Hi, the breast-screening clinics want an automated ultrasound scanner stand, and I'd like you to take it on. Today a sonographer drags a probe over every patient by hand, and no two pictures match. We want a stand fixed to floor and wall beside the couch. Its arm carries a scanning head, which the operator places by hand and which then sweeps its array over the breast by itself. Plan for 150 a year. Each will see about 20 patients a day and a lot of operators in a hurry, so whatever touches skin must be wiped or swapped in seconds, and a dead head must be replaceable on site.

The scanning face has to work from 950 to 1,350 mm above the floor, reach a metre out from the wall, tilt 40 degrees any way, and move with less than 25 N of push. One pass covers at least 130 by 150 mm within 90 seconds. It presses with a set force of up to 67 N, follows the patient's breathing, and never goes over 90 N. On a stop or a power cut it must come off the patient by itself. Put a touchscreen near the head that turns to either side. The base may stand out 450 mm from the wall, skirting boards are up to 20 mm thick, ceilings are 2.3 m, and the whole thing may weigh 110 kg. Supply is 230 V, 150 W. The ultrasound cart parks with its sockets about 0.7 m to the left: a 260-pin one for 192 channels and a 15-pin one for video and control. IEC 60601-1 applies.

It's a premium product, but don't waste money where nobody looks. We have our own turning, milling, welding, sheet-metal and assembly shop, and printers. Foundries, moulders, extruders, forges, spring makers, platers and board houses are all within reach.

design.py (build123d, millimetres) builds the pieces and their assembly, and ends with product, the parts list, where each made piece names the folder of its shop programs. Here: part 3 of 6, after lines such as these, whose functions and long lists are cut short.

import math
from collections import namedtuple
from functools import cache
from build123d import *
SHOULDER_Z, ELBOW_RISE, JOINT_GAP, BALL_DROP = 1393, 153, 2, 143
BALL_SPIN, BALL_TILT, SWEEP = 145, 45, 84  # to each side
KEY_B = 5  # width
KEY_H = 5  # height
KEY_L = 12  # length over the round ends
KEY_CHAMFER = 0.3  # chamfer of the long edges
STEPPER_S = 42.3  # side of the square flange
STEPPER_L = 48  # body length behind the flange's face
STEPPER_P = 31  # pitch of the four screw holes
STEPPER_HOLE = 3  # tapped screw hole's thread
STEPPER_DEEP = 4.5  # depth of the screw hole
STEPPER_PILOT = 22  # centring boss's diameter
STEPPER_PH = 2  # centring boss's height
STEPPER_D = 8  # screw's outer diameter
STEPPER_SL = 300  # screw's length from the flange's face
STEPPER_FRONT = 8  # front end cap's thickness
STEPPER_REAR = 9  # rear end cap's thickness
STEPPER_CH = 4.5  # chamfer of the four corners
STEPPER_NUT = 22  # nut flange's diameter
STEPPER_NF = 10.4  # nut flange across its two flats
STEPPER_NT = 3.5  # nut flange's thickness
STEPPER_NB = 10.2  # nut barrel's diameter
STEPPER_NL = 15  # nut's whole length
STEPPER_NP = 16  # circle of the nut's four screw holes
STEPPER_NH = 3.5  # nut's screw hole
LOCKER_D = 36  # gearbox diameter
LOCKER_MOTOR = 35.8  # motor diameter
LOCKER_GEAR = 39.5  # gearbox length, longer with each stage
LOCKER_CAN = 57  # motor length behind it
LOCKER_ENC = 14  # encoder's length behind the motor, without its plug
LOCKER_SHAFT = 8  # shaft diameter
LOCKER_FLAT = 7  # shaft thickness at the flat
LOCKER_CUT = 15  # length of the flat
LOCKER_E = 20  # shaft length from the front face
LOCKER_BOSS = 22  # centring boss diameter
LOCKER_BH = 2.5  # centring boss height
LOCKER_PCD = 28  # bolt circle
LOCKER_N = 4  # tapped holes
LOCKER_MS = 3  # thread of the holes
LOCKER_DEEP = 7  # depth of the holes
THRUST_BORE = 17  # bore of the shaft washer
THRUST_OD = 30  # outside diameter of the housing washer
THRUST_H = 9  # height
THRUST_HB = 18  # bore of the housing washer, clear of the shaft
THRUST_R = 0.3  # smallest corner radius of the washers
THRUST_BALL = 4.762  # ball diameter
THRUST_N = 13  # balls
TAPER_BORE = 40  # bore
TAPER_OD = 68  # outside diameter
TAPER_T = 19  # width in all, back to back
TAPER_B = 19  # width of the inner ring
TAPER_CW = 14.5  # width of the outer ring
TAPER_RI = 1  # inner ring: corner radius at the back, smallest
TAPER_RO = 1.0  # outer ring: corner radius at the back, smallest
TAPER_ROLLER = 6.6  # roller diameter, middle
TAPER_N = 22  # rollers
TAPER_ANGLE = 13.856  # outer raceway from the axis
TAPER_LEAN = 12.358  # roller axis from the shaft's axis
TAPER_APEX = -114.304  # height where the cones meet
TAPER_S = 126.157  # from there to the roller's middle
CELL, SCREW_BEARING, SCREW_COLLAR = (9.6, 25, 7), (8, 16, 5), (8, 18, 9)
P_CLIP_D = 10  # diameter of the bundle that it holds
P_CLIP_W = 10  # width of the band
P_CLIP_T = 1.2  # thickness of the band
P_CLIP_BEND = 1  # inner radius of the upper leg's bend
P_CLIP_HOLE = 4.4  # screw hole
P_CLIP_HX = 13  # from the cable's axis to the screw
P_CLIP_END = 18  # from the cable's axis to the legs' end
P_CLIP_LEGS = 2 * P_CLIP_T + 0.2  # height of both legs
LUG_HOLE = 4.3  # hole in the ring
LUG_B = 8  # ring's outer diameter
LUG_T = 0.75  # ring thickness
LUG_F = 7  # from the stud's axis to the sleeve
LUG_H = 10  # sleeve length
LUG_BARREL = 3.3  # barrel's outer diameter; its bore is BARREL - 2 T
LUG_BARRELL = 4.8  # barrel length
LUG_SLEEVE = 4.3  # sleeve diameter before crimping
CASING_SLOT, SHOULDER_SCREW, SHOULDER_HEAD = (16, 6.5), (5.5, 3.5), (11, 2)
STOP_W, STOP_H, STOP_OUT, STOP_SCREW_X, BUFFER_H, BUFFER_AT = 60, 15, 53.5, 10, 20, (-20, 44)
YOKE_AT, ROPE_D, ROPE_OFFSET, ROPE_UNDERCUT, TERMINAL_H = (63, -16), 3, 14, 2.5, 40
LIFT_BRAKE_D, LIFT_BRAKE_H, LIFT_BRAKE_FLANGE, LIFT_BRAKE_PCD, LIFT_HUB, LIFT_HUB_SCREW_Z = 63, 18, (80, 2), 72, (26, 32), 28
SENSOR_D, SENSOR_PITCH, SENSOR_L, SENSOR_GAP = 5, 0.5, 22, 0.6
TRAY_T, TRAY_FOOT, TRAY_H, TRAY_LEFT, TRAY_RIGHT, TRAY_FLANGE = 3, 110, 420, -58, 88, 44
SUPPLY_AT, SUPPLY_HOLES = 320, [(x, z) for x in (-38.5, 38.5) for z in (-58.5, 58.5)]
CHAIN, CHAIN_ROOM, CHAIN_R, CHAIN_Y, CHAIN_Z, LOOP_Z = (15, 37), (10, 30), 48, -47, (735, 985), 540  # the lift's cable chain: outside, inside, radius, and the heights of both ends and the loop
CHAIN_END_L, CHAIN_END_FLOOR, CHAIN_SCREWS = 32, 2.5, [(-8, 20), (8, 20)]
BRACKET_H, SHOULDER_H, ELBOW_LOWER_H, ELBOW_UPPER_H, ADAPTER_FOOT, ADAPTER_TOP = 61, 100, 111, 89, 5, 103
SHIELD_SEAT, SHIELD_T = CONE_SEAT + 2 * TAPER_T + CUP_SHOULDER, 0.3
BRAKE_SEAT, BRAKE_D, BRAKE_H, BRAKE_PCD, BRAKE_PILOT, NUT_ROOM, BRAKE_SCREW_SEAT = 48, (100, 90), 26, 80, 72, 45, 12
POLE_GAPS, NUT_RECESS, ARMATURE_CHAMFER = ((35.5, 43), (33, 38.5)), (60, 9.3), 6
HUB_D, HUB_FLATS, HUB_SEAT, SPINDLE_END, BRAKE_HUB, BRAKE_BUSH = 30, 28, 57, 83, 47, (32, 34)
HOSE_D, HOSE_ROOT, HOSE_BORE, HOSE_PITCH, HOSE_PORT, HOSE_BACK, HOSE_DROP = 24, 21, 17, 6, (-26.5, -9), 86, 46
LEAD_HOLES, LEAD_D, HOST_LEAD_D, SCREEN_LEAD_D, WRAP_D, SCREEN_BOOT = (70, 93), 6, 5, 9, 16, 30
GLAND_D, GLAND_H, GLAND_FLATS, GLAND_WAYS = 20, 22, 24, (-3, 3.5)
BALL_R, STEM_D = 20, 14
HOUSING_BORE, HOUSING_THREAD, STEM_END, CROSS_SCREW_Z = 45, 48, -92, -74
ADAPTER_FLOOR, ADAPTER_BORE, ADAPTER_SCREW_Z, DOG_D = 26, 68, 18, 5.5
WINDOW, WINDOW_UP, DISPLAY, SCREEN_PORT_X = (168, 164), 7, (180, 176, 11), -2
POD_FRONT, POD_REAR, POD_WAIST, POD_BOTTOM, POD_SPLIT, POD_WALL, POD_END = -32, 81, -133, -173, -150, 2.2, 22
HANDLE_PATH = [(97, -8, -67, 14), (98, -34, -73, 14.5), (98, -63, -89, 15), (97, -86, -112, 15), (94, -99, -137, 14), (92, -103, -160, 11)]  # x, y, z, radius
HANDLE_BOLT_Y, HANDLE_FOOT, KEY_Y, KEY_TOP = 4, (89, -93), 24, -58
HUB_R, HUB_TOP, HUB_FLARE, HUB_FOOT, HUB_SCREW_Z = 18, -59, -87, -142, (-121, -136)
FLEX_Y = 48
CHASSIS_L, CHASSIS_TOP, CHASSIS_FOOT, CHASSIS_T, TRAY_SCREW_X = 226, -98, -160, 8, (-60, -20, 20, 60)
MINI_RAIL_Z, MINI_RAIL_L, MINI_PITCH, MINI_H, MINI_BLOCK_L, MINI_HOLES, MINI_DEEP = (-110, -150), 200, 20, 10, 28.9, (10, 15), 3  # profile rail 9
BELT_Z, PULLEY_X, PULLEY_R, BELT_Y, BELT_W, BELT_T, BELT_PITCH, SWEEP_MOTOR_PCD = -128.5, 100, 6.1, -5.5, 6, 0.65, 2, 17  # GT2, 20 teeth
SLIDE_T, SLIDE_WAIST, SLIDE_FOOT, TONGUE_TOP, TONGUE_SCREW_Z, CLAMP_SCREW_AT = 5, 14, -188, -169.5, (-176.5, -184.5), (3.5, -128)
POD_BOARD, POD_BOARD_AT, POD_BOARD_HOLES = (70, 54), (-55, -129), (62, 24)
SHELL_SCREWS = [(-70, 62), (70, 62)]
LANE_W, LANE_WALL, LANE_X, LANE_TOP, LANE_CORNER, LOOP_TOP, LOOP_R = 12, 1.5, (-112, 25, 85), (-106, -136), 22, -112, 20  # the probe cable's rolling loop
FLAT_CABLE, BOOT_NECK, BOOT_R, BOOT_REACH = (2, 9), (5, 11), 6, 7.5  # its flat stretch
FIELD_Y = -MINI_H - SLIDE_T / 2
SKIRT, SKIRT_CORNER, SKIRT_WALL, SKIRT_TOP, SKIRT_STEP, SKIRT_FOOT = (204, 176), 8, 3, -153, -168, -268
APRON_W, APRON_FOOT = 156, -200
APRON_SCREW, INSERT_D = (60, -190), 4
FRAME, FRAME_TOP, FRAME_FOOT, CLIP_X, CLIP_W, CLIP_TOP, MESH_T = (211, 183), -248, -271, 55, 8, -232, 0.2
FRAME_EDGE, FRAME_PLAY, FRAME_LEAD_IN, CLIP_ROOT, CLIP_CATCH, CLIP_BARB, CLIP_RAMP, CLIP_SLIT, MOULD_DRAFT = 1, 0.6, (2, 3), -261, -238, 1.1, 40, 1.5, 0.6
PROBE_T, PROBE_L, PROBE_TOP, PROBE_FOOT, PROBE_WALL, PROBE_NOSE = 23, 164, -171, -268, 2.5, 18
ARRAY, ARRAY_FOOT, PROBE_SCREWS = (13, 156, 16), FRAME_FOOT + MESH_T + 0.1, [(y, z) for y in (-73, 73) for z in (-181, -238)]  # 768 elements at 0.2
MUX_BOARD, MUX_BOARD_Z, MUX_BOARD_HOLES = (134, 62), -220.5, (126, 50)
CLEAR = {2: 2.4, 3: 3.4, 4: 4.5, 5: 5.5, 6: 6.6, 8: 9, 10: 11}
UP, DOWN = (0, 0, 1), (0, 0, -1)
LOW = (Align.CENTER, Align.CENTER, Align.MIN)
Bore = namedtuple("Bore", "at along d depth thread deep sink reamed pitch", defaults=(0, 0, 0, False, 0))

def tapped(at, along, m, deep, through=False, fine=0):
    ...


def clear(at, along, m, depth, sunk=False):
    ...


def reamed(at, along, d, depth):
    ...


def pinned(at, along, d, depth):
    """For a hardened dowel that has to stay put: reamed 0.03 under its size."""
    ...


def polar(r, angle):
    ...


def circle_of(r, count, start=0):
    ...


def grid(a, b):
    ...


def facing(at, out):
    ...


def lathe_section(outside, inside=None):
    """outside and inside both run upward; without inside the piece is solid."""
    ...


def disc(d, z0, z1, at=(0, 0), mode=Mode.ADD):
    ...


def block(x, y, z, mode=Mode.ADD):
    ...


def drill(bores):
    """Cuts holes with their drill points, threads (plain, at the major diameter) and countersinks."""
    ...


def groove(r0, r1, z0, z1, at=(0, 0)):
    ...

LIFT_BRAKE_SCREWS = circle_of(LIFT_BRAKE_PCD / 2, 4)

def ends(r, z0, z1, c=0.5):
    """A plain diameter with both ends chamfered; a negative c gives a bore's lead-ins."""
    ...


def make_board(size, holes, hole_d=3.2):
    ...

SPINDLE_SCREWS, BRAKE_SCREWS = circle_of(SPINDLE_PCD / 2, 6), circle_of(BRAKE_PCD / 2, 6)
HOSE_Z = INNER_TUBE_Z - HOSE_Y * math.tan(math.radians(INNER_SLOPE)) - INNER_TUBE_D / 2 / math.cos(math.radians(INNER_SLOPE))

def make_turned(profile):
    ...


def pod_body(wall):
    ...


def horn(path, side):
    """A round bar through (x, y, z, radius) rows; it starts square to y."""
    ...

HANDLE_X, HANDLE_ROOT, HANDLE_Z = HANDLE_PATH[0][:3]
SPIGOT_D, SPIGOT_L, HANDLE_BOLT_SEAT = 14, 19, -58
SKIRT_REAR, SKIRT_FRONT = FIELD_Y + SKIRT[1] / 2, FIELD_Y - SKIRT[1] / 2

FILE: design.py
APRON_SCREWS = [(x, SKIRT_REAR + POD_WALL, APRON_SCREW[1]) for x in (-APRON_SCREW[0], APRON_SCREW[0])]


def make_pod_tray():
    with BuildPart() as room:
        add(pod_body(POD_WALL))
        split(bisect_by=Plane.XY.offset(SKIRT_STEP + POD_WALL))
    with BuildPart() as tray:
        add(pod_body(0))
        split(bisect_by=Plane.XY.offset(POD_SPLIT), keep=Keep.BOTTOM)
        with BuildSketch(Plane.XY.offset(SKIRT_STEP)):  # the skirt's seat, between two cheeks
            Rectangle(SKIRT[0] + 1, 2 * SKIRT[1])
        extrude(amount=POD_BOTTOM - SKIRT_STEP - 1, mode=Mode.SUBTRACT)
        with BuildSketch(Plane.XZ.offset(-SKIRT_REAR)) as apron:
            with Locations((0, APRON_FOOT)):
                Rectangle(APRON_W, POD_SPLIT - 2 - APRON_FOOT, align=(Align.CENTER, Align.MIN))
            fillet(apron.vertices().group_by(Axis.Y)[0], 8)
        extrude(amount=-POD_WALL)
        add(room.part, mode=Mode.SUBTRACT)
        for x in TRAY_SCREW_X:
            block((x - 5, x + 5), (0, CHASSIS_T), (SKIRT_STEP + 1, CHASSIS_FOOT))
        for side in (-1, 1):  # ribs over the skirt's sides take the force on the breast past the slide's slot into the chassis
            over = (side * (SKIRT[0] / 2 - SKIRT_WALL - 1), side * (SKIRT[0] / 2 + 1))
            block(over, (POD_FRONT + 8, FLEX_Y - LANE_W / 2 - LANE_WALL - 1), (SKIRT_STEP + 1, CHASSIS_FOOT - 1))
            block(over, (1, CHASSIS_T), (SKIRT_STEP + 1, CHASSIS_FOOT))
        for at in SHELL_SCREWS:
            disc(9.5, SKIRT_STEP + 1, POD_SPLIT, at)
            disc(6.2, SKIRT_STEP, POD_SPLIT - 3, at, Mode.SUBTRACT)
            disc(3.3, SKIRT_STEP, POD_SPLIT, at, Mode.SUBTRACT)
        with BuildSketch(Plane.XY.offset(SKIRT_STEP)):  # ways for the slide and the array's cable
            with Locations((0, FIELD_Y)):
                RectangleRounded(2 * SWEEP + SLIDE_WAIST + 4, SLIDE_T + 2, 3)
            with Locations((0, FLEX_Y)):
                RectangleRounded(2 * SWEEP + BOOT_NECK[0] + 4, LANE_W, 1)
        extrude(amount=10, mode=Mode.SUBTRACT)
        for side in (-1, 1):  # the lane's walls are glued to these ribs
            face = FLEX_Y + side * (LANE_W / 2 + LANE_WALL)
            block((LANE_X[0] + LANE_CORNER, LANE_X[2]), (face, face + side * POD_WALL), (SKIRT_STEP + 1, POD_SPLIT - 2))
        drill([*(clear((x, CHASSIS_T / 2, SKIRT_STEP), UP, 3, 8, sunk=True) for x in TRAY_SCREW_X), *(clear(at, (0, -1, 0), 3, POD_WALL) for at in APRON_SCREWS)])
    return tray.part


def make_lane_wall():
    """Two of them keep the probe cable's rolling loop upright and away from the other leads"""
    (left, step, right), (high, low), floor = LANE_X, LANE_TOP, SKIRT_STEP + POD_WALL
    with BuildPart() as wall:
        with BuildSketch() as sketch:
            Polygon((left, floor), (right, floor), (right, low), (step + 15, low), (step - 15, high), (left, high), align=None)
            fillet(sketch.vertices().filter_by(lambda v: v.Y >= low), 6)
            fillet(sketch.vertices().sort_by_distance((left, floor))[0], LANE_CORNER)
        extrude(amount=LANE_WALL)
    return wall.part


def make_handle(side):
    foot, tip = HANDLE_FOOT, HANDLE_PATH[-1]
    with BuildPart() as handle:
        add(horn(HANDLE_PATH, 1))
        fillet(handle.faces().filter_by(GeomType.PLANE).sort_by(Axis.Z)[0].edges(), 5)
        with Locations(facing((HANDLE_X, HANDLE_ROOT, HANDLE_Z), (0, 1, 0))):
            Cylinder(SPIGOT_D / 2, SPIGOT_L, align=LOW)
        chamfer(handle.edges().sort_by(Axis.Y)[-1], 0.8)
        disc(9, POD_SPLIT, POD_SPLIT + 16, foot)
        with BuildSketch(Plane.XY.offset(POD_SPLIT)):  # it wraps round the skirt's corner
            with Locations((0, FIELD_Y)):
                RectangleRounded(SKIRT[0] + 1, SKIRT[1] + 1, SKIRT_CORNER + 0.5)
        extrude(amount=tip[2] - POD_SPLIT - 20, mode=Mode.SUBTRACT)
        disc(2.4, POD_SPLIT, POD_SPLIT + 11, foot, Mode.SUBTRACT)
        disc(CLEAR[4], HANDLE_Z - SPIGOT_D, HANDLE_Z + SPIGOT_D, (HANDLE_X, HANDLE_BOLT_Y), Mode.SUBTRACT)
        if side < 0:
            mirror(about=Plane.YZ, mode=Mode.REPLACE)
    return handle.part


def make_left_handle():
    return make_handle(-1)


def make_right_handle():
    return make_handle(1)


HUB = ([(HUB_R - 0.5, HUB_FOOT), (HUB_R, HUB_FOOT + 0.5), (HUB_R, HUB_FLARE), (8.5, HUB_TOP, -55)], [(0, HUB_FOOT), (0, HUB_TOP)])
HUB_SCREW_SEAT, HUB_SCREW_HEAD = 9.5, 10
HUB_BORE = reamed((0, 0, HUB_TOP), DOWN, STEM_D, HUB_TOP - STEM_END + 1)
HUB_HOLES = [*(tapped((0, CHASSIS_T, z), (0, 1, 0), 5, HUB_R - CHASSIS_T, True) for z in HUB_SCREW_Z), clear((0, HUB_SCREW_SEAT, CROSS_SCREW_Z), (0, -1, 0), 5, 4)]

def make_pod_hub():
    with BuildPart() as hub:
        revolve(lathe_section(*HUB), Axis.Z)
        block((-HUB_R, HUB_R), (-HUB_R, CHASSIS_T), (HUB_FOOT, CHASSIS_TOP), Mode.SUBTRACT)
        with Locations(facing((0, HUB_SCREW_SEAT, CROSS_SCREW_Z), (0, 1, 0))):
            Cylinder(HUB_SCREW_HEAD / 2, HUB_R, align=LOW, mode=Mode.SUBTRACT)
        drill([HUB_BORE, *HUB_HOLES])
    return hub.part


MINI_RAIL_HOLES = [MINI_PITCH * (k + 0.5) - MINI_RAIL_L / 2 for k in range(MINI_RAIL_L // MINI_PITCH)]
SWEEP_MOTOR_SCREWS = [(PULLEY_X + x, BELT_Z + z) for x, z in circle_of(SWEEP_MOTOR_PCD / 2, 3, 90)]
SWEEP_STOPS = [(side * (SWEEP + MINI_BLOCK_L / 2 + 1.5), MINI_RAIL_Z[1] + 7.5) for side in (-1, 1)]
POD_STANDOFFS = [(POD_BOARD_AT[0] + x, POD_BOARD_AT[1] + z) for x, z in grid(*POD_BOARD_HOLES)]
HOME_AT, IDLER_SLOT = (SWEEP - 3, BELT_Z), (4, 5.4)
CHASSIS_HOLES = [
    *(tapped((x, z, 0), DOWN, 3, CHASSIS_T, True) for x in MINI_RAIL_HOLES for z in MINI_RAIL_Z),
    *(tapped((*at, 0), DOWN, 3, CHASSIS_T, True) for at in POD_STANDOFFS),
    *(clear((0, z, 0), DOWN, 5, CHASSIS_T, sunk=True) for z in HUB_SCREW_Z),
    *(clear((*at, 0), DOWN, 2, CHASSIS_T, sunk=True) for at in SWEEP_MOTOR_SCREWS),
    *(pinned((*at, 0), DOWN, 3, CHASSIS_T + 2) for at in SWEEP_STOPS),
    Bore((PULLEY_X, BELT_Z, 0), DOWN, 10.1, CHASSIS_T + 1),
    tapped((*HOME_AT, 0), DOWN, SENSOR_D, CHASSIS_T, True, SENSOR_PITCH),
    *(tapped((x, CHASSIS_TOP, -CHASSIS_T / 2), (0, -1, 0), 4, 12) for x in (-HANDLE_X, HANDLE_X)),
    *(tapped((x, CHASSIS_FOOT, -CHASSIS_T / 2), (0, 1, 0), 3, 9) for x in TRAY_SCREW_X),
]


def make_pod_chassis():
    with BuildPart() as chassis:
        with BuildSketch() as sketch:
            with Locations((0, (CHASSIS_TOP + CHASSIS_FOOT) / 2)):
                Rectangle(CHASSIS_L, CHASSIS_TOP - CHASSIS_FOOT)
            chamfer(sketch.vertices().group_by(Axis.Y)[0], 12)
            chamfer(sketch.vertices().group_by(Axis.Y)[-1], 7)
            with Locations((-PULLEY_X, BELT_Z)):
                SlotCenterToCenter(*IDLER_SLOT, mode=Mode.SUBTRACT)  # the idler moves here to tighten the belt
        extrude(amount=-CHASSIS_T)
        drill(CHASSIS_HOLES)
    return chassis.part


TONGUE_W = PROBE_T - 2 * PROBE_WALL
SLIDE_SCREWS = [(x, z + y) for z in MINI_RAIL_Z for x, y in grid(*MINI_HOLES)]
CLAMP_SCREWS = [(side * CLAMP_SCREW_AT[0], CLAMP_SCREW_AT[1]) for side in (-1, 1)]
SLIDE_HOLES = [*(clear((*at, SLIDE_T), DOWN, 3, SLIDE_T) for at in SLIDE_SCREWS), *(clear((*at, SLIDE_T), DOWN, 2, SLIDE_T, sunk=True) for at in CLAMP_SCREWS),
               *(tapped((TONGUE_W / 2, z, SLIDE_T / 2), (-1, 0, 0), 3, TONGUE_W, True) for z in TONGUE_SCREW_Z)]


def make_slide():
    with BuildPart() as slide:
        with BuildSketch() as sketch:
            with Locations((0, (MINI_RAIL_Z[0] + SLIDE_FOOT) / 2)):
                Rectangle(SLIDE_WAIST, MINI_RAIL_Z[0] - SLIDE_FOOT)
            with Locations(*[(0, z) for z in MINI_RAIL_Z]):
                Rectangle(19, 23)
            with Locations((0, (TONGUE_TOP + SLIDE_FOOT) / 2)):
                Rectangle(TONGUE_W, TONGUE_TOP - SLIDE_FOOT)
            fillet(sketch.vertices(), 0.8)
        extrude(amount=SLIDE_T)
        drill(SLIDE_HOLES)
    return slide.part


BELT_LAND, BELT_GAP, TOOTH_D = BELT_Z - PULLEY_R, 0.8, 1.2
CLAMP_SPAN = (MINI_RAIL_Z[1] + 10.5, BELT_Z + 3.5)
CLAMP_DEPTH, BELT_SLIT = MINI_H + BELT_Y + BELT_W / 2 + 0.5, BELT_W / 2 - MINI_H - BELT_Y
BELT_CLAMP_HOLES = [*(tapped((*at, 0), DOWN, 2, CLAMP_DEPTH, True) for at in CLAMP_SCREWS),
                    *(Bore((k * BELT_PITCH, BELT_LAND + 0.2, -CLAMP_DEPTH), UP, TOOTH_D, CLAMP_DEPTH + BELT_SLIT) for k in range(-3, 4))]  # seven of the belt's teeth lie in these


def make_belt_clamp():
    with BuildPart() as clamp:
        block((-SLIDE_WAIST / 2, SLIDE_WAIST / 2), CLAMP_SPAN, (-CLAMP_DEPTH, 0))
        block((-SLIDE_WAIST, SLIDE_WAIST), (BELT_LAND - BELT_GAP, BELT_LAND), (-CLAMP_DEPTH, BELT_SLIT), Mode.SUBTRACT)
        drill(BELT_CLAMP_HOLES)
    return clamp.part


def make_pod_board():
    return make_board(POD_BOARD, POD_BOARD_HOLES)


def make_multiplexer_board():
    return make_board(MUX_BOARD, MUX_BOARD_HOLES)


SKIRT_HOLES = [Bore((x, SKIRT_REAR, z), (0, -1, 0), INSERT_D, SKIRT_WALL + 1) for x, _, z in APRON_SCREWS]
CLIP_WINDOW, SKIRT_SEAM, SKIRT_STEP_Y = (CLIP_W + 2, 5), 0.2, POD_FRONT - 0.5
CLIP_Z = CLIP_CATCH + CLIP_WINDOW[1] / 2


def make_skirt():
    """The probe stays 3 mm clear of it at both ends of the sweep."""
    with BuildPart() as skirt:
        with BuildSketch(Plane.XY.offset(SKIRT_FOOT)):
            with Locations((0, FIELD_Y)):
                RectangleRounded(*SKIRT, SKIRT_CORNER)
                RectangleRounded(SKIRT[0] - 2 * SKIRT_WALL, SKIRT[1] - 2 * SKIRT_WALL, SKIRT_CORNER - SKIRT_WALL, mode=Mode.SUBTRACT)
        extrude(amount=SKIRT_TOP - SKIRT_FOOT)
        block((-SKIRT[0], SKIRT[0]), (SKIRT_STEP_Y, SKIRT_REAR + 1), (SKIRT_STEP, SKIRT_TOP), Mode.SUBTRACT)
        block((-SKIRT_SEAM, SKIRT_SEAM), (0, SKIRT_REAR + 1), (SKIRT_FOOT, SKIRT_TOP), Mode.SUBTRACT)  # bent from one strip
        with Locations((-CLIP_X, FIELD_Y, CLIP_Z), (CLIP_X, FIELD_Y, CLIP_Z)):
            Box(CLIP_WINDOW[0], SKIRT[1] + 2, CLIP_WINDOW[1], mode=Mode.SUBTRACT)
        drill(SKIRT_HOLES)
    return skirt.part


def make_skirt_window():
    with BuildPart() as window:
        with BuildSketch() as sketch:
            with Locations((0, (SKIRT_FRONT + SKIRT_STEP_Y) / 2)):
                Rectangle(SKIRT[0], SKIRT_STEP_Y - SKIRT_FRONT)
            fillet(sketch.vertices().group_by(Axis.Y)[0], SKIRT_CORNER)
            with Locations(*[(side * HANDLE_FOOT[0], HANDLE_FOOT[1]) for side in (-1, 1)]):
                Circle(CLEAR[3] / 2, mode=Mode.SUBTRACT)
        extrude(amount=POD_SPLIT - SKIRT_TOP)
    return window.part


MESH_FOOT, LEAN = FRAME_FOOT + MESH_T, math.tan(math.radians(MOULD_DRAFT))
FRAME_CORNER, MESH_INSET = SKIRT_CORNER + (FRAME[0] - SKIRT[0]) / 2, FRAME_EDGE + 0.3
CLIP_PLACES = [Rot(0, 0, turn) * Pos(x, 0) for turn in (0, 180) for x in (-CLIP_X, CLIP_X)]


def clip_bar(side, front):
    """What two outlines have in common: one of (y, z), and one of (half the width, z)."""
    with BuildPart() as bar:
        with BuildSketch(Plane.YZ):
            Polygon(*side, align=None)
        extrude(amount=CLIP_W, both=True)
        with BuildSketch(Plane.XZ):
            Polygon(*front, *[(-x, z) for x, z in front[::-1]], align=None)
        extrude(amount=FRAME[1], both=True, mode=Mode.INTERSECT)
    return bar.part


def clip_shapes():
    """A clip with its barb, the notch that frees it, and the window under the barb through which the mould forms it."""
    skin, outer, ramp = SKIRT[1] / 2, FRAME[1] / 2, math.tan(math.radians(CLIP_RAMP))
    crest, heel = (skin - CLIP_BARB, CLIP_CATCH + CLIP_BARB * ramp), (skin + FRAME_PLAY, CLIP_CATCH - FRAME_PLAY * ramp)
    inside, outside = lambda z: (heel[0] + (heel[1] - z) * LEAN, z), lambda z: (outer - abs(z - FRAME_TOP) * LEAN, z)
    half = lambda z: (CLIP_W / 2 - (z - CLIP_ROOT) * LEAN, z)
    clip = clip_bar([inside(CLIP_ROOT), outside(CLIP_ROOT), outside(FRAME_TOP), outside(CLIP_TOP), (outer - 0.7, CLIP_TOP), (crest[0] + 0.01, crest[1] + 0.5), crest, heel], [half(CLIP_ROOT), half(CLIP_TOP)])
    notch = clip_bar([(skin - 1, CLIP_ROOT), (outer + 1, CLIP_ROOT), (outer + 1, CLIP_TOP), (skin - 1, CLIP_TOP)], [(CLIP_W + CLIP_SLIT - x, z) for x, z in (half(CLIP_ROOT), half(CLIP_TOP))])
    window = clip_bar([(skin - SKIRT_WALL - 2, MESH_FOOT), inside(MESH_FOOT), heel, crest, (skin - SKIRT_WALL - 1, crest[1])], [(CLIP_W / 2 + 0.9, MESH_FOOT), (CLIP_W / 2 + 0.2, crest[1])])
    return clip, notch, window


def frame_outside():
    with BuildPart() as body:
        with BuildSketch(Plane.XY.offset(FRAME_TOP)):
            RectangleRounded(*FRAME, FRAME_CORNER)
        extrude(amount=MESH_FOOT - FRAME_TOP, taper=MOULD_DRAFT)
        fillet(body.edges().group_by(Axis.Z)[0], FRAME_EDGE)
    return body.part


def frame_opening():
    with BuildPart() as opening:
        with BuildSketch(Plane.XY.offset(MESH_FOOT)):
            RectangleRounded(SKIRT[0] - 2 * SKIRT_WALL, SKIRT[1] - 2 * SKIRT_WALL, SKIRT_CORNER - SKIRT_WALL)
        extrude(amount=SKIRT_FOOT - MESH_FOOT, taper=MOULD_DRAFT)
    return opening.part


def make_mesh_frame():
    """Used once and thrown away with its mesh. Each clip takes 6 N to bend; about 35 N draw the frame off, and rim and clips find the skirt from 2 mm aside."""
    body, opening, (clip, notch, window) = frame_outside(), frame_opening(), clip_shapes()
    rise = FRAME_TOP - FRAME_LEAD_IN[1] - SKIRT_FOOT
    with BuildPart() as frame:
        add(body)
        add(opening, mode=Mode.SUBTRACT)
        for z, play, height, lean in ((SKIRT_FOOT, FRAME_PLAY, rise, LEAN), (SKIRT_FOOT + rise, FRAME_PLAY + rise * LEAN, FRAME_LEAD_IN[1], FRAME_LEAD_IN[0] / FRAME_LEAD_IN[1])):
            for level, gap in ((z, play), (z + height, play + height * lean)):
                with BuildSketch(Plane.XY.offset(level)):
                    RectangleRounded(SKIRT[0] + 2 * gap, SKIRT[1] + 2 * gap, SKIRT_CORNER + gap)
            loft(ruled=True, mode=Mode.SUBTRACT)
        with Locations(*CLIP_PLACES):
            add(notch, mode=Mode.SUBTRACT)
            add(clip)
            add(window, mode=Mode.SUBTRACT)
    return frame.part


def make_mesh():
    """Stretched over a row of frames, bonded to their whole undersides, and only then trimmed to this size."""
    with BuildPart() as mesh:
        with BuildSketch():
            RectangleRounded(FRAME[0] - 2 * MESH_INSET, FRAME[1] - 2 * MESH_INSET, FRAME_CORNER - MESH_INSET)
        extrude(amount=MESH_T)
    return mesh.part


MUX_SCREWS = [(y, MUX_BOARD_Z + z) for y, z in grid(*MUX_BOARD_HOLES)]
MUX_X, ARRAY_TOP, PROBE_HOLE_D, PROBE_RIB, ARRAY_RIBS = -1.5, ARRAY_FOOT + ARRAY[2], 9, 1.6, (-52, -26, 0, 26, 52)


def probe_half(side, inset):
    """Half the probe, so far inside its skin, with its nose and round edges."""
    half, slope = PROBE_T / 2, math.radians(13)
    nose = Plane((side * PROBE_NOSE / 2, 0, PROBE_FOOT), z_dir=(side * math.cos(slope), 0, -math.sin(slope)))
    with BuildPart() as body:
        with BuildSketch(Plane.YZ):
            with Locations((0, (PROBE_TOP + PROBE_FOOT) / 2)):
                RectangleRounded(PROBE_L - 2 * inset, PROBE_TOP - PROBE_FOOT - 2 * inset, 3.5 - inset)
        extrude(amount=side * (half - inset), taper=1)
        if not inset:
            fillet(body.faces().sort_by(Axis.X)[-1 if side > 0 else 0].edges(), 2)
        split(bisect_by=nose.offset(-inset), keep=Keep.BOTTOM)
    return body.part


def probe_recesses(side):
    """The seats of the screws' heads, which the mould forms from outside."""
    with BuildPart() as seats:
        with Locations(*[facing((side * PROBE_T / 2, 0, z), (side, 0, 0)) for z in TONGUE_SCREW_Z]):
            Cone(CLEAR[3] / 2, 3.36, 3.36 - CLEAR[3] / 2, align=(Align.CENTER, Align.CENTER, Align.MAX))
        if side > 0:
            with Locations(*[facing((3, y, z), (1, 0, 0)) for y, z in PROBE_SCREWS]):
                Cone(3, 3.15, PROBE_T / 2 - 3, align=LOW)
    return seats.part


def make_probe_shell(side):
    inner, body, room, seats = PROBE_T / 2 - PROBE_WALL, probe_half(side, 0), probe_half(side, PROBE_WALL), probe_recesses(side)

    def post(d, y, z, x, mode=Mode.ADD):
        """From x to the wall, with its draft."""
        with Locations(facing((side * x, y, z), (side, 0, 0))):
            grow = (inner - x) * LEAN * (1 if mode == Mode.ADD else -1)
            Cone(d / 2, d / 2 + grow, inner - x + (mode == Mode.ADD), align=LOW, mode=mode)

    def prism(y, z, x, depth, mode=Mode.ADD):
        """A rib that grows toward the wall, or a notch that narrows toward it."""
        with BuildSketch(Plane.YZ.offset(side * x)) as outline:
            with Locations((sum(y) / 2, sum(z) / 2)):
                Rectangle(y[1] - y[0], z[1] - z[0])
        extrude(outline.sketch, amount=depth, dir=(side, 0, 0), taper=MOULD_DRAFT * (-1 if mode == Mode.ADD else 1), mode=mode)

    with BuildPart() as shell:
        add(body)
        add(room, mode=Mode.SUBTRACT)
        for rib in (-1, 1):  # they grip the slide's tongue
            y = rib * (SLIDE_T / 2 + 0.2 + PROBE_RIB / 2)
            prism((y - PROBE_RIB / 2, y + PROBE_RIB / 2), (SLIDE_FOOT, PROBE_TOP - 1), 0, inner + 0.5)
        for y in ARRAY_RIBS:  # the array bears on these
            prism((y - PROBE_RIB / 2, y + PROBE_RIB / 2), (ARRAY_TOP + 0.02, ARRAY_TOP + 12), ARRAY[0] / 2 - 1.5, inner - ARRAY[0] / 2 + 2)
        prism((-ARRAY[1] / 2 - 0.3, ARRAY[1] / 2 + 0.3), (PROBE_FOOT - 1, PROBE_FOOT + PROBE_WALL + 1), 0, ARRAY[0] / 2 + 0.2, Mode.SUBTRACT)
        prism((-SLIDE_T / 2 - 0.15, SLIDE_T / 2 + 0.15), (PROBE_TOP - PROBE_WALL - 1, PROBE_TOP + 1), 0, inner, Mode.SUBTRACT)
        disc(PROBE_HOLE_D, PROBE_TOP - 5, PROBE_TOP, (0, FLEX_Y - FIELD_Y), Mode.SUBTRACT)
        for y, z in PROBE_SCREWS:
            post(9.2 if side > 0 else 6.2, y, z, 0)
            post(3.4 if side > 0 else 2.45, y, z, 0, Mode.SUBTRACT)
        if side < 0:
            for y, z in MUX_SCREWS:
                post(6.2, y, z, -MUX_X)
                post(2.45, y, z, -MUX_X, Mode.SUBTRACT)
        drill([clear((side * PROBE_T / 2, 0, z), (-side, 0, 0), 3, PROBE_WALL) for z in TONGUE_SCREW_Z])
        add(seats, mode=Mode.SUBTRACT)
    return shell.part


def make_left_probe_shell():
    return make_probe_shell(-1)


def make_right_probe_shell():
    return make_probe_shell(1)


# ================================================================ bought parts
CAP_HEAD = {3: (5.5, 2.5), 4: (7, 3), 5: (8.5, 4), 6: (10, 5), 8: (13, 6), 10: (16, 8)}  # ISO 4762: head, key


def headed(name, m, length, head, key, top):
    with BuildPart() as screw:
        revolve(lathe_section([(0.4 * m, -length), (m / 2, 0.1 * m - length), *head]), Axis.Z)
        with BuildSketch(Plane.XY.offset(top)):
            RegularPolygon(key / 2, 6, major_radius=False)
        extrude(amount=-0.4 * m, mode=Mode.SUBTRACT)
    screw.part.label = name
    return screw.part


def cap_screw(m, length):
    d, key = CAP_HEAD[m]
    return headed(f"ISO4762 M{m}x{length}", m, length, [(m / 2, 0), (d / 2, 0), (d / 2, 0.9 * m), (d / 2 - 0.1 * m, m)], key, m)


def sunk_screw(m, length):
    return headed(f"ISO10642 M{m}x{length}", m, length, [(m / 2, -0.62 * m), (1.12 * m, 0)], 0.62 * m, 0)


def button_screw(m, length):
    r = {3: 2.85, 4: 3.8, 5: 4.75, 6: 5.25}[m]
    return headed(f"ISO7380 M{m}x{length}", m, length, [(m / 2, 0), (r, 0), (r, 0.08 * m), (0.4 * m, 0.55 * m, m)], 0.62 * m, 0.55 * m)


def flanged_screw(m, length):
    return headed("", m, length, [(m / 2, 0), (1.13 * m, 0), (1.13 * m, 0.2 * m), (0.85 * m, 0.2 * m), (0.4 * m, 0.55 * m, m)], 0.62 * m, 0.55 * m)


def shoulder_screw(m, length):
    """Its shoulder stands on z = 0."""
    (d, high), (head, k) = SHOULDER_SCREW, SHOULDER_HEAD
    return headed("", m, length, [(m / 2, 0), (d / 2, 0), (d / 2, high), (head / 2, high), (head / 2, high + 0.3 * k), (0.6 * m, high + k, head / 2)], 0.62 * m, high + k)


def set_screw(m, length):
    return headed(f"ISO4026 M{m}x{length}", m, length, [(m / 2, 0)], m / 2, 0)


def dog_screw(m, length):
    return headed("", DOG_D, length, [(DOG_D / 2, m / 2 - length), (m / 2, m / 2 - length), (m / 2, 0)], m / 2, 0)


def tapping_screw(d, length):
    return headed(f"TAPPING {d}x{length}", d, length, [(d / 2, 0), (0.95 * d, 0), (0.95 * d, 0.48 * d), (0.62 * d, 0.83 * d)], 0.6 * d, 0.83 * d)


def labelled(name, shape):
    shape.label = name
    return shape


def dowel(d, length):
    return make_turned([ends(d / 2, 0, length, 0.1 * d)])


def make_ring(bore, d, height, foot=0):
    return make_turned(([(d / 2, foot), (d / 2, foot + height)], [(bore / 2, foot), (bore / 2, foot + height)]))


def washer(kind="ISO7089"):
    return labelled(f"{kind} M6", make_ring(6.4, 12, 1.6))


def lock_nut(m, flats, height):
    with BuildPart() as nut:
        with BuildSketch():
            RegularPolygon(flats / 2, 6, major_radius=False)
        extrude(amount=height - 1.8)
        disc(0.94 * flats, 0, height)
        disc(m, 0, height, mode=Mode.SUBTRACT)
    return labelled(f"ISO7040 M{m}", nut.part)


def make_shaft_nut(m, d, height):
    with BuildPart() as nut:
        revolve(lathe_section([(d / 2 - 4, 0), (d / 2, 2.3), (d / 2, height)], [(m / 2, 0), (m / 2, height)]), Axis.Z)
        with PolarLocations(d / 2, 4):
            Box(5, 6, 2 * height, mode=Mode.SUBTRACT)
    return nut.part


def make_rail(length, width, height, waist, holes, hole, head, sink):
    with BuildPart() as rail:
        Box(length, width, height, align=LOW)
        with Locations((0, -width / 2, 0.55 * height), (0, width / 2, 0.55 * height)):
            Box(length, width - waist, 0.3 * height, mode=Mode.SUBTRACT)
        with Locations(*[(x, 0, height) for x in holes]):
            CounterBoreHole(hole / 2, head / 2, sink)
    return rail.part


def make_rail_block(length, width, gap, top, rail, holes, m, deep):
    """rail: its width, height and waist."""
    with BuildPart() as carriage:
        block((-length / 2, length / 2), (-width / 2, width / 2), (gap, top))
        block((-length, length), (-rail[0] / 2 - 0.03, rail[0] / 2 + 0.03), (0, rail[1] + 0.03), Mode.SUBTRACT)
        with Locations((0, -rail[0] / 2, 0.55 * rail[1]), (0, rail[0] / 2, 0.55 * rail[1])):
            Box(length, rail[0] - rail[2] - 0.06, 0.3 * rail[1] - 0.06)
        with Locations(*[(x, y, top) for x, y in grid(*holes)]):
            Hole(m / 2, deep)
    return carriage.part


def make_bearing_ring(bore, d, width, outer):
    """The ball set is drawn as a band on the outer ring that runs in the inner one."""
    r = 0.68 * bore + 0.05 * outer
    track = [(r, 0), (r, 0.4 * width), (r - 0.8, 0.5 * width), (r, 0.6 * width), (r, width)]
    return make_turned(([(d / 2, 0), (d / 2, width)], track) if outer else (track, [(bore / 2, 0), (bore / 2, width)]))


def make_key_key():
    with BuildPart() as key:
        with BuildSketch():
            SlotOverall(KEY_L, KEY_B)
        extrude(amount=KEY_H)
        chamfer(key.faces().sort_by(Axis.Z)[0].edges() + key.faces().sort_by(Axis.Z)[-1].edges(), KEY_CHAMFER)
    return key.part


def make_stepper_caps():
    with BuildPart() as caps:
        with Locations((0, 0, -STEPPER_FRONT / 2)):
            Box(STEPPER_S, STEPPER_S, STEPPER_FRONT)
        with Locations((0, 0, STEPPER_REAR / 2 - STEPPER_L)):
            Box(STEPPER_S, STEPPER_S, STEPPER_REAR)
        chamfer(caps.edges().filter_by(Axis.Z), STEPPER_CH)
        with Locations((0, 0, STEPPER_PH / 2)):
            Cylinder(STEPPER_PILOT / 2, STEPPER_PH)
        with Locations((0, 0, STEPPER_PH)):
            Hole(STEPPER_D / 2 + 0.1, STEPPER_PH + STEPPER_FRONT - 1)
        with Locations(*[(x, y, 0) for x in (-STEPPER_P / 2, STEPPER_P / 2) for y in (-STEPPER_P / 2, STEPPER_P / 2)]):
            Hole(STEPPER_HOLE / 2, STEPPER_DEEP)
        with Locations(*[(x, y, -STEPPER_L + 0.6) for x in (-STEPPER_P / 2, STEPPER_P / 2) for y in (-STEPPER_P / 2, STEPPER_P / 2)]):
            Cylinder((STEPPER_S - STEPPER_P) / 4, 1.2, mode=Mode.SUBTRACT)  # the case screws' heads lie in these
        with Locations((0, -STEPPER_S / 2, STEPPER_REAR * 0.6 - STEPPER_L)):
            Box(16, 12, 5, mode=Mode.SUBTRACT)  # socket for the leads' plug
        with Locations(*[Location((2 * k - 5, -STEPPER_S / 2 + 3.5, STEPPER_REAR * 0.6 - STEPPER_L), (90, 0, 0)) for k in range(6)]):
            Cylinder(0.3, 5.5)  # its six pins
    return caps.part


def make_stepper_stator():
    with BuildPart() as stator:
        with Locations((0, 0, (STEPPER_REAR - STEPPER_L - STEPPER_FRONT) / 2)):
            Box(STEPPER_S, STEPPER_S, STEPPER_L - STEPPER_FRONT - STEPPER_REAR)
        chamfer(stator.edges().filter_by(Axis.Z), STEPPER_CH)
    return stator.part


def make_stepper_screw():
    low = 1.2 - STEPPER_FRONT
    with BuildPart() as screw:
        with Locations((0, 0, (STEPPER_SL + low) / 2)):
            Cylinder(STEPPER_D / 2, STEPPER_SL - low)
        chamfer(screw.edges().group_by(Axis.Z)[-1], 0.8)
    return screw.part


def make_stepper_nut():
    mid = (STEPPER_SL + STEPPER_PH) / 2
    with BuildPart() as nut:
        with Locations((0, 0, mid)):
            Cylinder(STEPPER_NB / 2, STEPPER_NL)
        with Locations((0, 0, mid + STEPPER_NL / 2 - 1.5 - STEPPER_NT / 2)):
            Cylinder(STEPPER_NUT / 2, STEPPER_NT)
            with PolarLocations((STEPPER_NF + STEPPER_NUT) / 2, 2, 90):
                Box(STEPPER_NUT, STEPPER_NUT, STEPPER_NT, mode=Mode.SUBTRACT)
            with PolarLocations(STEPPER_NP / 2, 2):
                Cylinder(STEPPER_NH / 2, STEPPER_NT, mode=Mode.SUBTRACT)
        with Locations((0, 0, mid)):
            Cylinder(STEPPER_D / 2 + 0.05, STEPPER_NL, mode=Mode.SUBTRACT)
    return nut.part


def make_locker_gearbox():
    with BuildPart() as box:
        with Locations((0, 0, -LOCKER_GEAR / 2)):
            Cylinder(LOCKER_D / 2, LOCKER_GEAR)
        chamfer(box.edges(), 0.4)
        with BuildSketch(Plane.XY.offset(-LOCKER_DEEP - 1), Plane.XY.offset(2 - LOCKER_GEAR)):
            Circle(LOCKER_D / 2)
            Circle(LOCKER_D / 2 - 0.4, mode=Mode.SUBTRACT)
        extrude(amount=0.5, mode=Mode.SUBTRACT)  # joints of front cover, ring gear and motor flange
        with Locations((0, 0, LOCKER_BH / 2)):
            Cylinder(LOCKER_BOSS / 2, LOCKER_BH)
        with PolarLocations(LOCKER_PCD / 2, LOCKER_N, 45):
            Cylinder(LOCKER_MS / 2, 2 * LOCKER_DEEP, mode=Mode.SUBTRACT)
        Cylinder(LOCKER_SHAFT / 2 + 0.1, 2 * LOCKER_DEEP, mode=Mode.SUBTRACT)
    return box.part


def make_locker_motor():
    end = -LOCKER_GEAR - LOCKER_CAN
    with BuildPart() as motor:
        with Locations((0, 0, end + LOCKER_CAN / 2)):
            Cylinder(LOCKER_MOTOR / 2, LOCKER_CAN)
        fillet(motor.edges().group_by(Axis.Z)[0], LOCKER_MOTOR * 0.03)
        with Locations((0, 0, end + LOCKER_CAN * 0.45)):
            Cylinder(LOCKER_MOTOR / 2 + 0.08, LOCKER_CAN * 0.6)  # flux ring rolled round the can
        if LOCKER_ENC:
            with Locations((0, 0, end - LOCKER_ENC / 2)):
                Cylinder(LOCKER_MOTOR * 0.45, LOCKER_ENC)  # encoder under its cap
            with Locations((0, -LOCKER_MOTOR * 0.2, end - LOCKER_ENC - 2)):
                Box(15, 5, 5)  # six-way plug
            with Locations((0, -LOCKER_MOTOR * 0.2, end - LOCKER_ENC - 3)):
                Box(13, 3.6, 4, mode=Mode.SUBTRACT)
        else:
            with Locations((0, 0, end - 1)):
                Cylinder(LOCKER_MOTOR * 0.16, 2)  # rear bearing
            with Locations((LOCKER_MOTOR * 0.33, 0, end - 2.5), (-LOCKER_MOTOR * 0.33, 0, end - 2.5)):
                Box(0.5, LOCKER_MOTOR * 0.09, 7)  # terminals
    return motor.part


def make_locker_shaft():
    with BuildPart() as shaft:
        with Locations((0, 0, (LOCKER_E - LOCKER_DEEP) / 2)):
            Cylinder(LOCKER_SHAFT / 2, LOCKER_E + LOCKER_DEEP)
        chamfer(shaft.edges().group_by(Axis.Z)[-1], 0.4)
        with Locations((LOCKER_FLAT, 0, LOCKER_E - LOCKER_CUT / 2)):
            Box(LOCKER_SHAFT, LOCKER_SHAFT, LOCKER_CUT, mode=Mode.SUBTRACT)  # the flat
    return shaft.part


def thrust_helper(bore, outside):
    with BuildPart() as washer:
        Cylinder(outside / 2, (THRUST_H - 0.55 * THRUST_BALL) / 2, align=(Align.CENTER, Align.CENTER, Align.MIN))
        Cylinder(bore / 2, THRUST_H, mode=Mode.SUBTRACT)
        fillet(washer.edges().filter_by(GeomType.CIRCLE).group_by(Axis.Z)[0], THRUST_R)
        with Locations((0, 0, THRUST_H / 2 + 0.02 * THRUST_BALL - 0.02)):
            Torus((THRUST_BORE + THRUST_OD) / 4, 0.52 * THRUST_BALL, mode=Mode.SUBTRACT)  # the groove that the balls run in
    return washer.part


def make_thrust_housing_washer():
    washer = thrust_helper(THRUST_HB, THRUST_OD)
    with BuildPart() as balls:
        add(washer)
        with Locations((0, 0, THRUST_H / 2 - 0.1)):
            Cylinder((THRUST_BORE + THRUST_OD) / 4 + 0.58 * THRUST_BALL, 0.35 * THRUST_BALL)  # the cage
            Cylinder((THRUST_BORE + THRUST_OD) / 4 - 0.58 * THRUST_BALL, 0.35 * THRUST_BALL, mode=Mode.SUBTRACT)
            with PolarLocations((THRUST_BORE + THRUST_OD) / 4, THRUST_N):
                Sphere(THRUST_BALL / 2)
    return balls.part


def make_thrust_shaft_washer():
    return Location((0, 0, THRUST_H), (180, 0, 0)) * thrust_helper(THRUST_BORE, THRUST_OD - 0.2)


def make_taper_outer_ring():
    slope = math.tan(math.radians(TAPER_ANGLE))
    with BuildPart() as ring:
        Cylinder(TAPER_OD / 2, TAPER_CW, align=(Align.CENTER, Align.CENTER, Align.MIN))
        fillet(ring.edges().filter_by(GeomType.CIRCLE).sort_by(Axis.Z)[0], TAPER_RO)
        Cone(0.04 - TAPER_APEX * slope, 0.04 + (TAPER_CW - TAPER_APEX) * slope, TAPER_CW, align=(Align.CENTER, Align.CENTER, Align.MIN), mode=Mode.SUBTRACT)
    return ring.part


def make_taper_inner_ring():
    half = math.radians(TAPER_ANGLE - TAPER_LEAN)  # the roller's own taper
    slope = math.tan(math.radians(TAPER_LEAN) - half)
    long = 0.68 * TAPER_B
    low, high = TAPER_T - 0.87 * TAPER_B, TAPER_T - 0.19 * TAPER_B  # the raceway lies between two ribs
    r_low, r_high = (low - TAPER_APEX) * slope + 0.05, (high - TAPER_APEX) * slope + 0.05
    cage = (TAPER_BORE + TAPER_OD) / 4 + 0.2 * TAPER_ROLLER
    flare = 0.41 * TAPER_B * math.tan(math.radians(TAPER_LEAN))
    with BuildPart() as ring:
        with Locations((0, 0, (low + high) / 2)):
            Cone(cage - flare, cage + flare, 0.82 * TAPER_B)
            Cone(cage - flare - 0.12 * TAPER_ROLLER, cage + flare - 0.12 * TAPER_ROLLER, 0.82 * TAPER_B, mode=Mode.SUBTRACT)
        with Locations(*[Rot(0, 0, 360 * k / TAPER_N) * Pos(0, 0, TAPER_APEX) * Rot(0, TAPER_LEAN, 0) * Pos(0, 0, TAPER_S) for k in range(TAPER_N)]):
            Cone((TAPER_S - long / 2) * math.tan(half), (TAPER_S + long / 2) * math.tan(half), long)
        with BuildSketch(Plane.XZ):
            Polygon((TAPER_BORE / 2, TAPER_T - TAPER_B), (r_low + 0.12 * TAPER_ROLLER, TAPER_T - TAPER_B), (r_low + 0.12 * TAPER_ROLLER, low), (r_low, low), (r_high, high),
                    (r_high + 0.35 * TAPER_ROLLER, high), (r_high + 0.35 * TAPER_ROLLER, TAPER_T), (TAPER_BORE / 2, TAPER_T), align=None)
        revolve(axis=Axis.Z)
        fillet(ring.edges().filter_by(GeomType.CIRCLE).group_by(Axis.Z)[-1].sort_by(SortBy.RADIUS)[0], TAPER_RI)
    return ring.part


def make_lug_terminal():
    with BuildPart() as terminal:
        with BuildSketch():
            Circle(LUG_B / 2)
            with Locations((LUG_F / 2 - 0.1, 0)):
                Rectangle(LUG_F - 0.2, 0.85 * LUG_BARREL)  # the neck, which runs into the barrel
            Circle(LUG_HOLE / 2, mode=Mode.SUBTRACT)
        extrude(amount=LUG_T)
        with BuildSketch(Plane.YZ.offset(LUG_F - 0.8)):
            with Locations((0, LUG_BARREL / 2)):
                Circle(LUG_BARREL / 2)
                Circle(LUG_BARREL / 2 - LUG_T, mode=Mode.SUBTRACT)
        extrude(amount=LUG_BARRELL)
    return terminal.part


def make_lug_sleeve():
    with BuildPart() as sleeve:
        with BuildSketch(Plane.YZ.offset(LUG_F)):
            with Locations((0, LUG_BARREL / 2)):
                Circle(LUG_SLEEVE / 2)
                Circle(LUG_BARREL / 2 + 0.03, mode=Mode.SUBTRACT)
        extrude(amount=LUG_H)
        fillet(sleeve.edges().filter_by(GeomType.CIRCLE).group_by(Axis.X)[-1].sort_by(SortBy.RADIUS)[-1], 0.2)
    return sleeve.part


def make_ring_brake(d, gap):
    """The magnet body, with its pilot under z = 0 and room for the pivot's nut; the coil lies in the gap between two poles of equal area."""
    with BuildPart() as body:
        disc(d, 0, BRAKE_H)
        disc(BRAKE_PILOT - 0.05, -2, 0)
        disc(BRAKE_PILOT - 5, -2, 0, mode=Mode.SUBTRACT)
        disc(NUT_RECESS[0], 0, NUT_RECESS[1], mode=Mode.SUBTRACT)
        disc(BRAKE_HUB + 2, 0, BRAKE_H, mode=Mode.SUBTRACT)
        groove(*gap, BRAKE_H - 1, BRAKE_H)
        for at in BRAKE_SCREWS:
            disc(4.3, 0, BRAKE_H, at, Mode.SUBTRACT)
            disc(7.5, BRAKE_SCREW_SEAT, BRAKE_H, at, Mode.SUBTRACT)
    return body.part


ROTOR_FOOT, ROTOR_TOP = HUB_SEAT + 1 - BRAKE_SEAT, SPINDLE_END - BRAKE_SEAT
BUSH_FOOT, BUSH_NECK = ROTOR_FOOT + 7, ROTOR_TOP - 4


def make_ring_brake_rotor(d):
    """The armature on its leaf spring, which has no play, and the hub: flats below, a taper for the bush above."""
    (small, large), hub = BRAKE_BUSH, BRAKE_HUB / 2
    with BuildPart() as rotor:
        revolve(lathe_section([(hub, ROTOR_FOOT), (hub, BRAKE_H + 0.05), (d / 2, BRAKE_H + 0.05), (d / 2, ROTOR_TOP - ARMATURE_CHAMFER), (d / 2 - ARMATURE_CHAMFER, ROTOR_TOP)],
                              [(0, ROTOR_FOOT), (0, BUSH_FOOT - 1), (small / 2, BUSH_FOOT - 1), (small / 2, BUSH_FOOT), (large / 2, BUSH_NECK), (hub + 1, BUSH_NECK), (hub + 1, ROTOR_TOP)]), Axis.Z)
        with BuildSketch():
            Circle(HUB_D / 2 + 0.02)
            Rectangle(HUB_FLATS + 0.04, 2 * HUB_D, mode=Mode.INTERSECT)
        extrude(amount=BUSH_FOOT, mode=Mode.SUBTRACT)
    return rotor.part


def make_brake_bush():
    """Slit, and drawn into the hub by the six screws in its flange."""
    small, large = BRAKE_BUSH
    with BuildPart() as bush:
        revolve(lathe_section([(small / 2, BUSH_FOOT), (large / 2, BUSH_NECK), (large / 2, BUSH_NECK + 1), (BRAKE_HUB / 2 + 0.5, BUSH_NECK + 1), (BRAKE_HUB / 2 + 0.5, ROTOR_TOP)], [(HUB_D / 2, BUSH_FOOT), (HUB_D / 2, ROTOR_TOP)]), Axis.Z)
        block((0, BRAKE_HUB), (-0.5, 0.5), (0, ROTOR_TOP), Mode.SUBTRACT)
        with BuildSketch(Plane.XY.offset(ROTOR_TOP)):
            with PolarLocations((BRAKE_HUB + large) / 4, 6, 30):
                RegularPolygon(1, 6, major_radius=False)
        extrude(amount=-1.5, mode=Mode.SUBTRACT)
    return bush.part


def make_bearing_shield():
    """Clamped on the cone; its lip runs on the cup's face and keeps the grease from the brake."""
    lip, drop = TAPER_OD / 2 - 1, TAPER_CW - TAPER_T
    return make_turned(([(lip, drop), (lip, SHIELD_T)], [(lip - SHIELD_T, drop), (lip - SHIELD_T, 0), (TAPER_BORE / 2 + 0.05, 0), (TAPER_BORE / 2 + 0.05, SHIELD_T)]))

def make_lift_brake():
    with BuildPart() as body:
        disc(LIFT_BRAKE_FLANGE[0], 0, LIFT_BRAKE_FLANGE[1])
        disc(LIFT_BRAKE_D, 0, LIFT_BRAKE_H)
        disc(35, 0, LIFT_BRAKE_H, mode=Mode.SUBTRACT)
        for at in LIFT_BRAKE_SCREWS:
            disc(CLEAR[4], 0, LIFT_BRAKE_FLANGE[1], at, Mode.SUBTRACT)
    return body.part


def make_lift_brake_rotor():
    """The armature on its hub, drawn pulled in; its leaf spring lifts it 0.2 off, and the hub's set screw keeps that gap."""
    d, top = LIFT_HUB
    with BuildPart() as rotor:
        disc(d, 6, top)
        disc(LIFT_BRAKE_D, LIFT_BRAKE_H + 0.05, 24)
        disc(14, 6, top, mode=Mode.SUBTRACT)
        block((0, 9.3), (-KEY_B / 2, KEY_B / 2), (6, top), Mode.SUBTRACT)
        drill([tapped((0, d / 2, LIFT_HUB_SCREW_Z), (0, -1, 0), 4, 6, True)])
    return rotor.part


def make_screw_collar():
    with BuildPart() as collar:
        add(make_ring(*SCREW_COLLAR))
        block((0, SCREW_COLLAR[1]), (-0.6, 0.6), (0, SCREW_COLLAR[2]), Mode.SUBTRACT)  # its own M3 screw draws this slit shut
    return collar.part


def make_buffer():
    return make_turned([[(2, -10), (2, 0), (7.5, 0), (7.5, BUFFER_H)]])


def make_hex_stud(m, stud, flats, height, socket=0):
    with BuildPart() as piece:
        disc(m, -stud, 0)
        with BuildSketch():
            RegularPolygon(flats / 2, 6, major_radius=False)
        extrude(amount=height)
        if socket:
            disc(m, height - socket, height, mode=Mode.SUBTRACT)
    return piece.part


def make_chain_end():
    """An open trough on z = 0 that runs along y from the last link's pins, with a comb to which the cables are tied."""
    with BuildPart() as end:
        block((-CHAIN[1] / 2, CHAIN[1] / 2), (0, CHAIN_END_L), (0, CHAIN[0]))
        block((-CHAIN_ROOM[1] / 2, CHAIN_ROOM[1] / 2), (0, CHAIN_END_L), (CHAIN_END_FLOOR, CHAIN[0]), Mode.SUBTRACT)
        with Locations((0, CHAIN_END_L, 0)):
            with GridLocations(CHAIN_ROOM[1] / 4, 0, 3, 1):
                Box(2, 10, 2 * CHAIN_END_FLOOR, mode=Mode.SUBTRACT)
        drill([clear((*at, CHAIN_END_FLOOR), DOWN, 3, CHAIN_END_FLOOR, sunk=True) for at in CHAIN_SCREWS])
    return end.part


def make_wave_washer(bore, d, thickness, height):
    """Three waves."""
    rims = [Edge.make_spline([(*polar(r, a), (height - thickness) * (1 + polar(1, 3 * a)[0]) / 2) for a in range(0, 360, 15)], periodic=True, parameters=list(range(25))) for r in (bore / 2, d / 2)]
    with BuildPart() as spring:
        add(Solid.extrude(Face.make_surface_from_curves(*rims), (0, 0, thickness)))
    return spring.part


def make_rope_terminal():
    with BuildPart() as terminal:
        disc(6, -10, 8)
        disc(6.35, 8, TERMINAL_H)
        for side in (-1, 1):  # spanner flats
            block((side * 2.5, side * 4), (-4, 4), (9, 15), Mode.SUBTRACT)
    return terminal.part


def make_grommet(hole, bore, wall, boot=2):
    """Flange or boot on z = 0, then a shank that is tight in the hole, and a barb behind the wall."""
    r = hole / 2
    return make_turned(([(r - 0.5, -wall - 3), (r + 1, -wall), (r + 0.1, -wall), (r + 0.1, 0), (r + 2, 0), (r + 2, 1), (r + 1, 2), (r + 1, boot)], [(bore / 2, -wall - 3), (bore / 2, boot)]))


def make_angled_boot(hole, wall, rise):
    """A grommet whose neck turns the flat cable toward -x, so far over its flange."""
    root = make_grommet(hole, LEAD_D, wall)
    with BuildPart() as boot:
        add(root)
        with BuildLine(Plane.XZ) as path:
            Line((0, 1), (0, rise - BOOT_R))
            CenterArc((-BOOT_R, rise - BOOT_R), BOOT_R, 0, 90)
            Line((-BOOT_R, rise), (-BOOT_REACH, rise))
        disc(LEAD_D + 1, 1, 2)
        for size, mode in ((BOOT_NECK, Mode.ADD), (FLAT_CABLE, Mode.SUBTRACT)):
            with BuildSketch(Plane.XY.offset(1)):
                RectangleRounded(*size, 0.4 * size[0])
            sweep(path=path.line, mode=mode)
    return boot.part


def make_disc_spring(outside, inside, thickness, height):
    return make_turned(([(outside / 2, 0), (outside / 2, thickness)], [(inside / 2, height - thickness), (inside / 2, height)]))


def make_p_clip():
    r, b = P_CLIP_D / 2 + P_CLIP_T / 2, P_CLIP_BEND + P_CLIP_T / 2  # to the middle of the band: the loop, the upper leg's bend
    zl, zu = r + P_CLIP_T / 2, P_CLIP_LEGS - P_CLIP_T / 2
    fall = math.asin((zl - zu - b) / (r + b))
    xb, deg = (r + b) * math.cos(fall), math.degrees(fall)
    with BuildPart() as band:
        with BuildLine(Plane.XZ) as path:
            Line((P_CLIP_END, P_CLIP_T / 2), (0, P_CLIP_T / 2))
            CenterArc((0, zl), r, -90, -270 - deg)
            CenterArc((xb, zu + b), b, 180 - deg, 90 + deg)
            Line((xb, zu), (P_CLIP_END, zu))
        with BuildSketch(Plane(origin=(P_CLIP_END, 0, P_CLIP_T / 2), x_dir=(0, 1, 0), z_dir=(-1, 0, 0))):
            Rectangle(P_CLIP_W, P_CLIP_T)
        sweep(path=path.line)
        with Locations((P_CLIP_HX, 0)):
            Cylinder(P_CLIP_HOLE / 2, 10, mode=Mode.SUBTRACT)
        fillet(band.edges().filter_by(Axis.Z).group_by(Axis.X)[-1], 0.4 * P_CLIP_W)  # the legs' rounded ends
    return band.part


def make_gear_motor(d, length, boss, shaft, screws, m, deep):
    with BuildPart() as motor:
        disc(d, -length, 0)
        groove(d / 2 - 0.4, d, -0.42 * length, -0.41 * length)
        disc(boss[0], 0, boss[1])
        disc(shaft + 0.06, -12, boss[1], mode=Mode.SUBTRACT)
        with Locations(*screws):
            Hole(m / 2, deep)
    return motor.part


def make_motor_shaft(d, length, flat, cut):
    with BuildPart() as shaft:
        disc(d, -12, length)
        block((flat - d / 2, d), (-d, d), (length - cut, length), Mode.SUBTRACT)
    return shaft.part


def make_pulley(hub):
    """GT2, 20 teeth, drawn plain over the teeth."""
    with BuildPart() as pulley:
        revolve(lathe_section([(8, 0), (8, 1), (PULLEY_R, 1), (PULLEY_R, 8), (8, 8), (8, 9 + hub)], [(2.5, 0), (2.5, 9 + hub)]), Axis.Z)
        if hub:
            with Locations(facing((0, 0, 9 + hub / 2), (1, 0, 0))):
                Cylinder(1.5, 9, align=LOW, mode=Mode.SUBTRACT)
    return pulley.part


def make_idler_axle():
    with BuildPart() as axle:
        revolve(lathe_section([(2.5, -16), (2.5, 0), (4.5, 0), (4.5, 0.9), (2.47, 0.9), (2.47, 10.1), (4.5, 10.1), (4.5, 13)]), Axis.Z)
    return axle.part


def make_belt():
    with BuildPart() as belt:  # its teeth are left out
        with BuildSketch():
            SlotCenterToCenter(2 * PULLEY_X, 2 * (PULLEY_R + BELT_T))
            SlotCenterToCenter(2 * PULLEY_X, 2 * PULLEY_R, mode=Mode.SUBTRACT)
        extrude(amount=BELT_W / 2, both=True)
    return belt.part


def make_supply():
    with BuildPart() as supply:
        block((-48.5, 48.5), (-79.5, 79.5), (0, 30))
        block((-36, 36), (-79.5, -62.5), (14, 30), Mode.SUBTRACT)  # screw terminals
        with Locations(*SUPPLY_HOLES):
            Hole(1.5, 2.5)
    return supply.part


def make_inlet():
    with BuildPart() as inlet:
        block((-15.5, 15.5), (-25.75, 25.75), (0, 3))
        block((-13.65, 13.65), (-23.65, 23.65), (-24, 0))
        block((-14.3, 14.3), (-4, 4), (-TRAY_T - 2, -TRAY_T))  # snaps
        block((-12, 12), (-21.5, -5.5), (-14, 3), Mode.SUBTRACT)
        block((-9, 9), (8, 20), (3, 5.5))  # rocker
    return inlet.part


def make_display():
    with BuildPart() as display:
        Box(*DISPLAY, align=(Align.CENTER, Align.CENTER, Align.MAX))
        block((-50, 50), (-75, -35), (-DISPLAY[2] - 9, -DISPLAY[2]))  # its controller and socket
    return display.part


def make_array():
    with BuildPart() as array:
        Box(*ARRAY, align=LOW)
        fillet(array.edges().filter_by(Axis.Y).group_by(Axis.Z)[0], 2.5)  # silicone lens
    return array.part


def make_push_key():
    return make_turned([[(5, -18), (5, -12), (6, -12), (6, 0), (9, 0), (9, 2), (7.5, 2), (7.5, 4), (4, 6, 6)]])


def make_gland():
    r = GLAND_FLATS / 2 - 0.3
    with BuildPart() as gland:
        add(make_hex_stud(GLAND_D, 8, GLAND_FLATS, 0.64 * GLAND_H))
        revolve(lathe_section([(r, 0), (r, 0.7 * GLAND_H), (r - 3, GLAND_H, 7)]), Axis.Z)
        for d, x in zip((LEAD_D, HOST_LEAD_D), GLAND_WAYS):
            disc(d, -8, GLAND_H, (x, 0), Mode.SUBTRACT)
    return gland.part


def make_nut(m, flats, height):
    with BuildPart() as nut:
        with BuildSketch():
            RegularPolygon(flats / 2, 6, major_radius=False)
            Circle(m / 2, mode=Mode.SUBTRACT)
        extrude(amount=height)
    return nut.part


def make_junction():
    with BuildPart() as junction:
        block((-22, 22), (-12, 12), (-14, 0))
    return junction.part


PLUG_SIZE, PLUG_SPLIT, PLUG_SCREWS = (130, 60, 30), 15, grid(114, 44)


def make_probe_plug(keep):
    """One of its two shells; the lower holds the board on which the cable's three flat plugs sit."""
    with BuildPart() as plug:
        Box(*PLUG_SIZE, align=LOW)
        fillet(plug.edges(), 5)
        with Locations(facing((PLUG_SIZE[0] / 2, 0, PLUG_SPLIT), (1, 0, 0))):
            Cone(12, 8, 45, align=LOW)
        split(bisect_by=Plane.XY.offset(PLUG_SPLIT), keep=keep)
        block((-50, 50), (-26, 26), (6, PLUG_SIZE[2] - 3), Mode.SUBTRACT)
        with Locations(facing((0, 0, PLUG_SPLIT), (1, 0, 0))):
            Cylinder(LEAD_D / 2, PLUG_SIZE[0], align=LOW, mode=Mode.SUBTRACT)
        drill([clear((*at, PLUG_SIZE[2]), DOWN, 3, PLUG_SPLIT, sunk=True) if keep == Keep.TOP else tapped((*at, PLUG_SPLIT), DOWN, 3, 7) for at in PLUG_SCREWS])
    return plug.part


def make_host_plug():
    with BuildPart() as plug:
        Box(40, 34, 16, align=LOW)
        fillet(plug.edges(), 3)
        block((-26, -20), (-8.5, 8.5), (4, 12))
        with Locations(facing((20, 0, 8), (1, 0, 0))):
            Cone(6, 4, 20, align=LOW)
    return plug.part


HOSE_SPAN = math.dist(HOSE_PORT, (0, HOSE_BACK))
HOSE_FOOT = ELBOW_RISE - ELBOW_LOWER_H - HOSE_DROP
HOSE_LEGS = (HOSE_DROP, HOSE_Z + 7.8 - HOSE_FOOT)
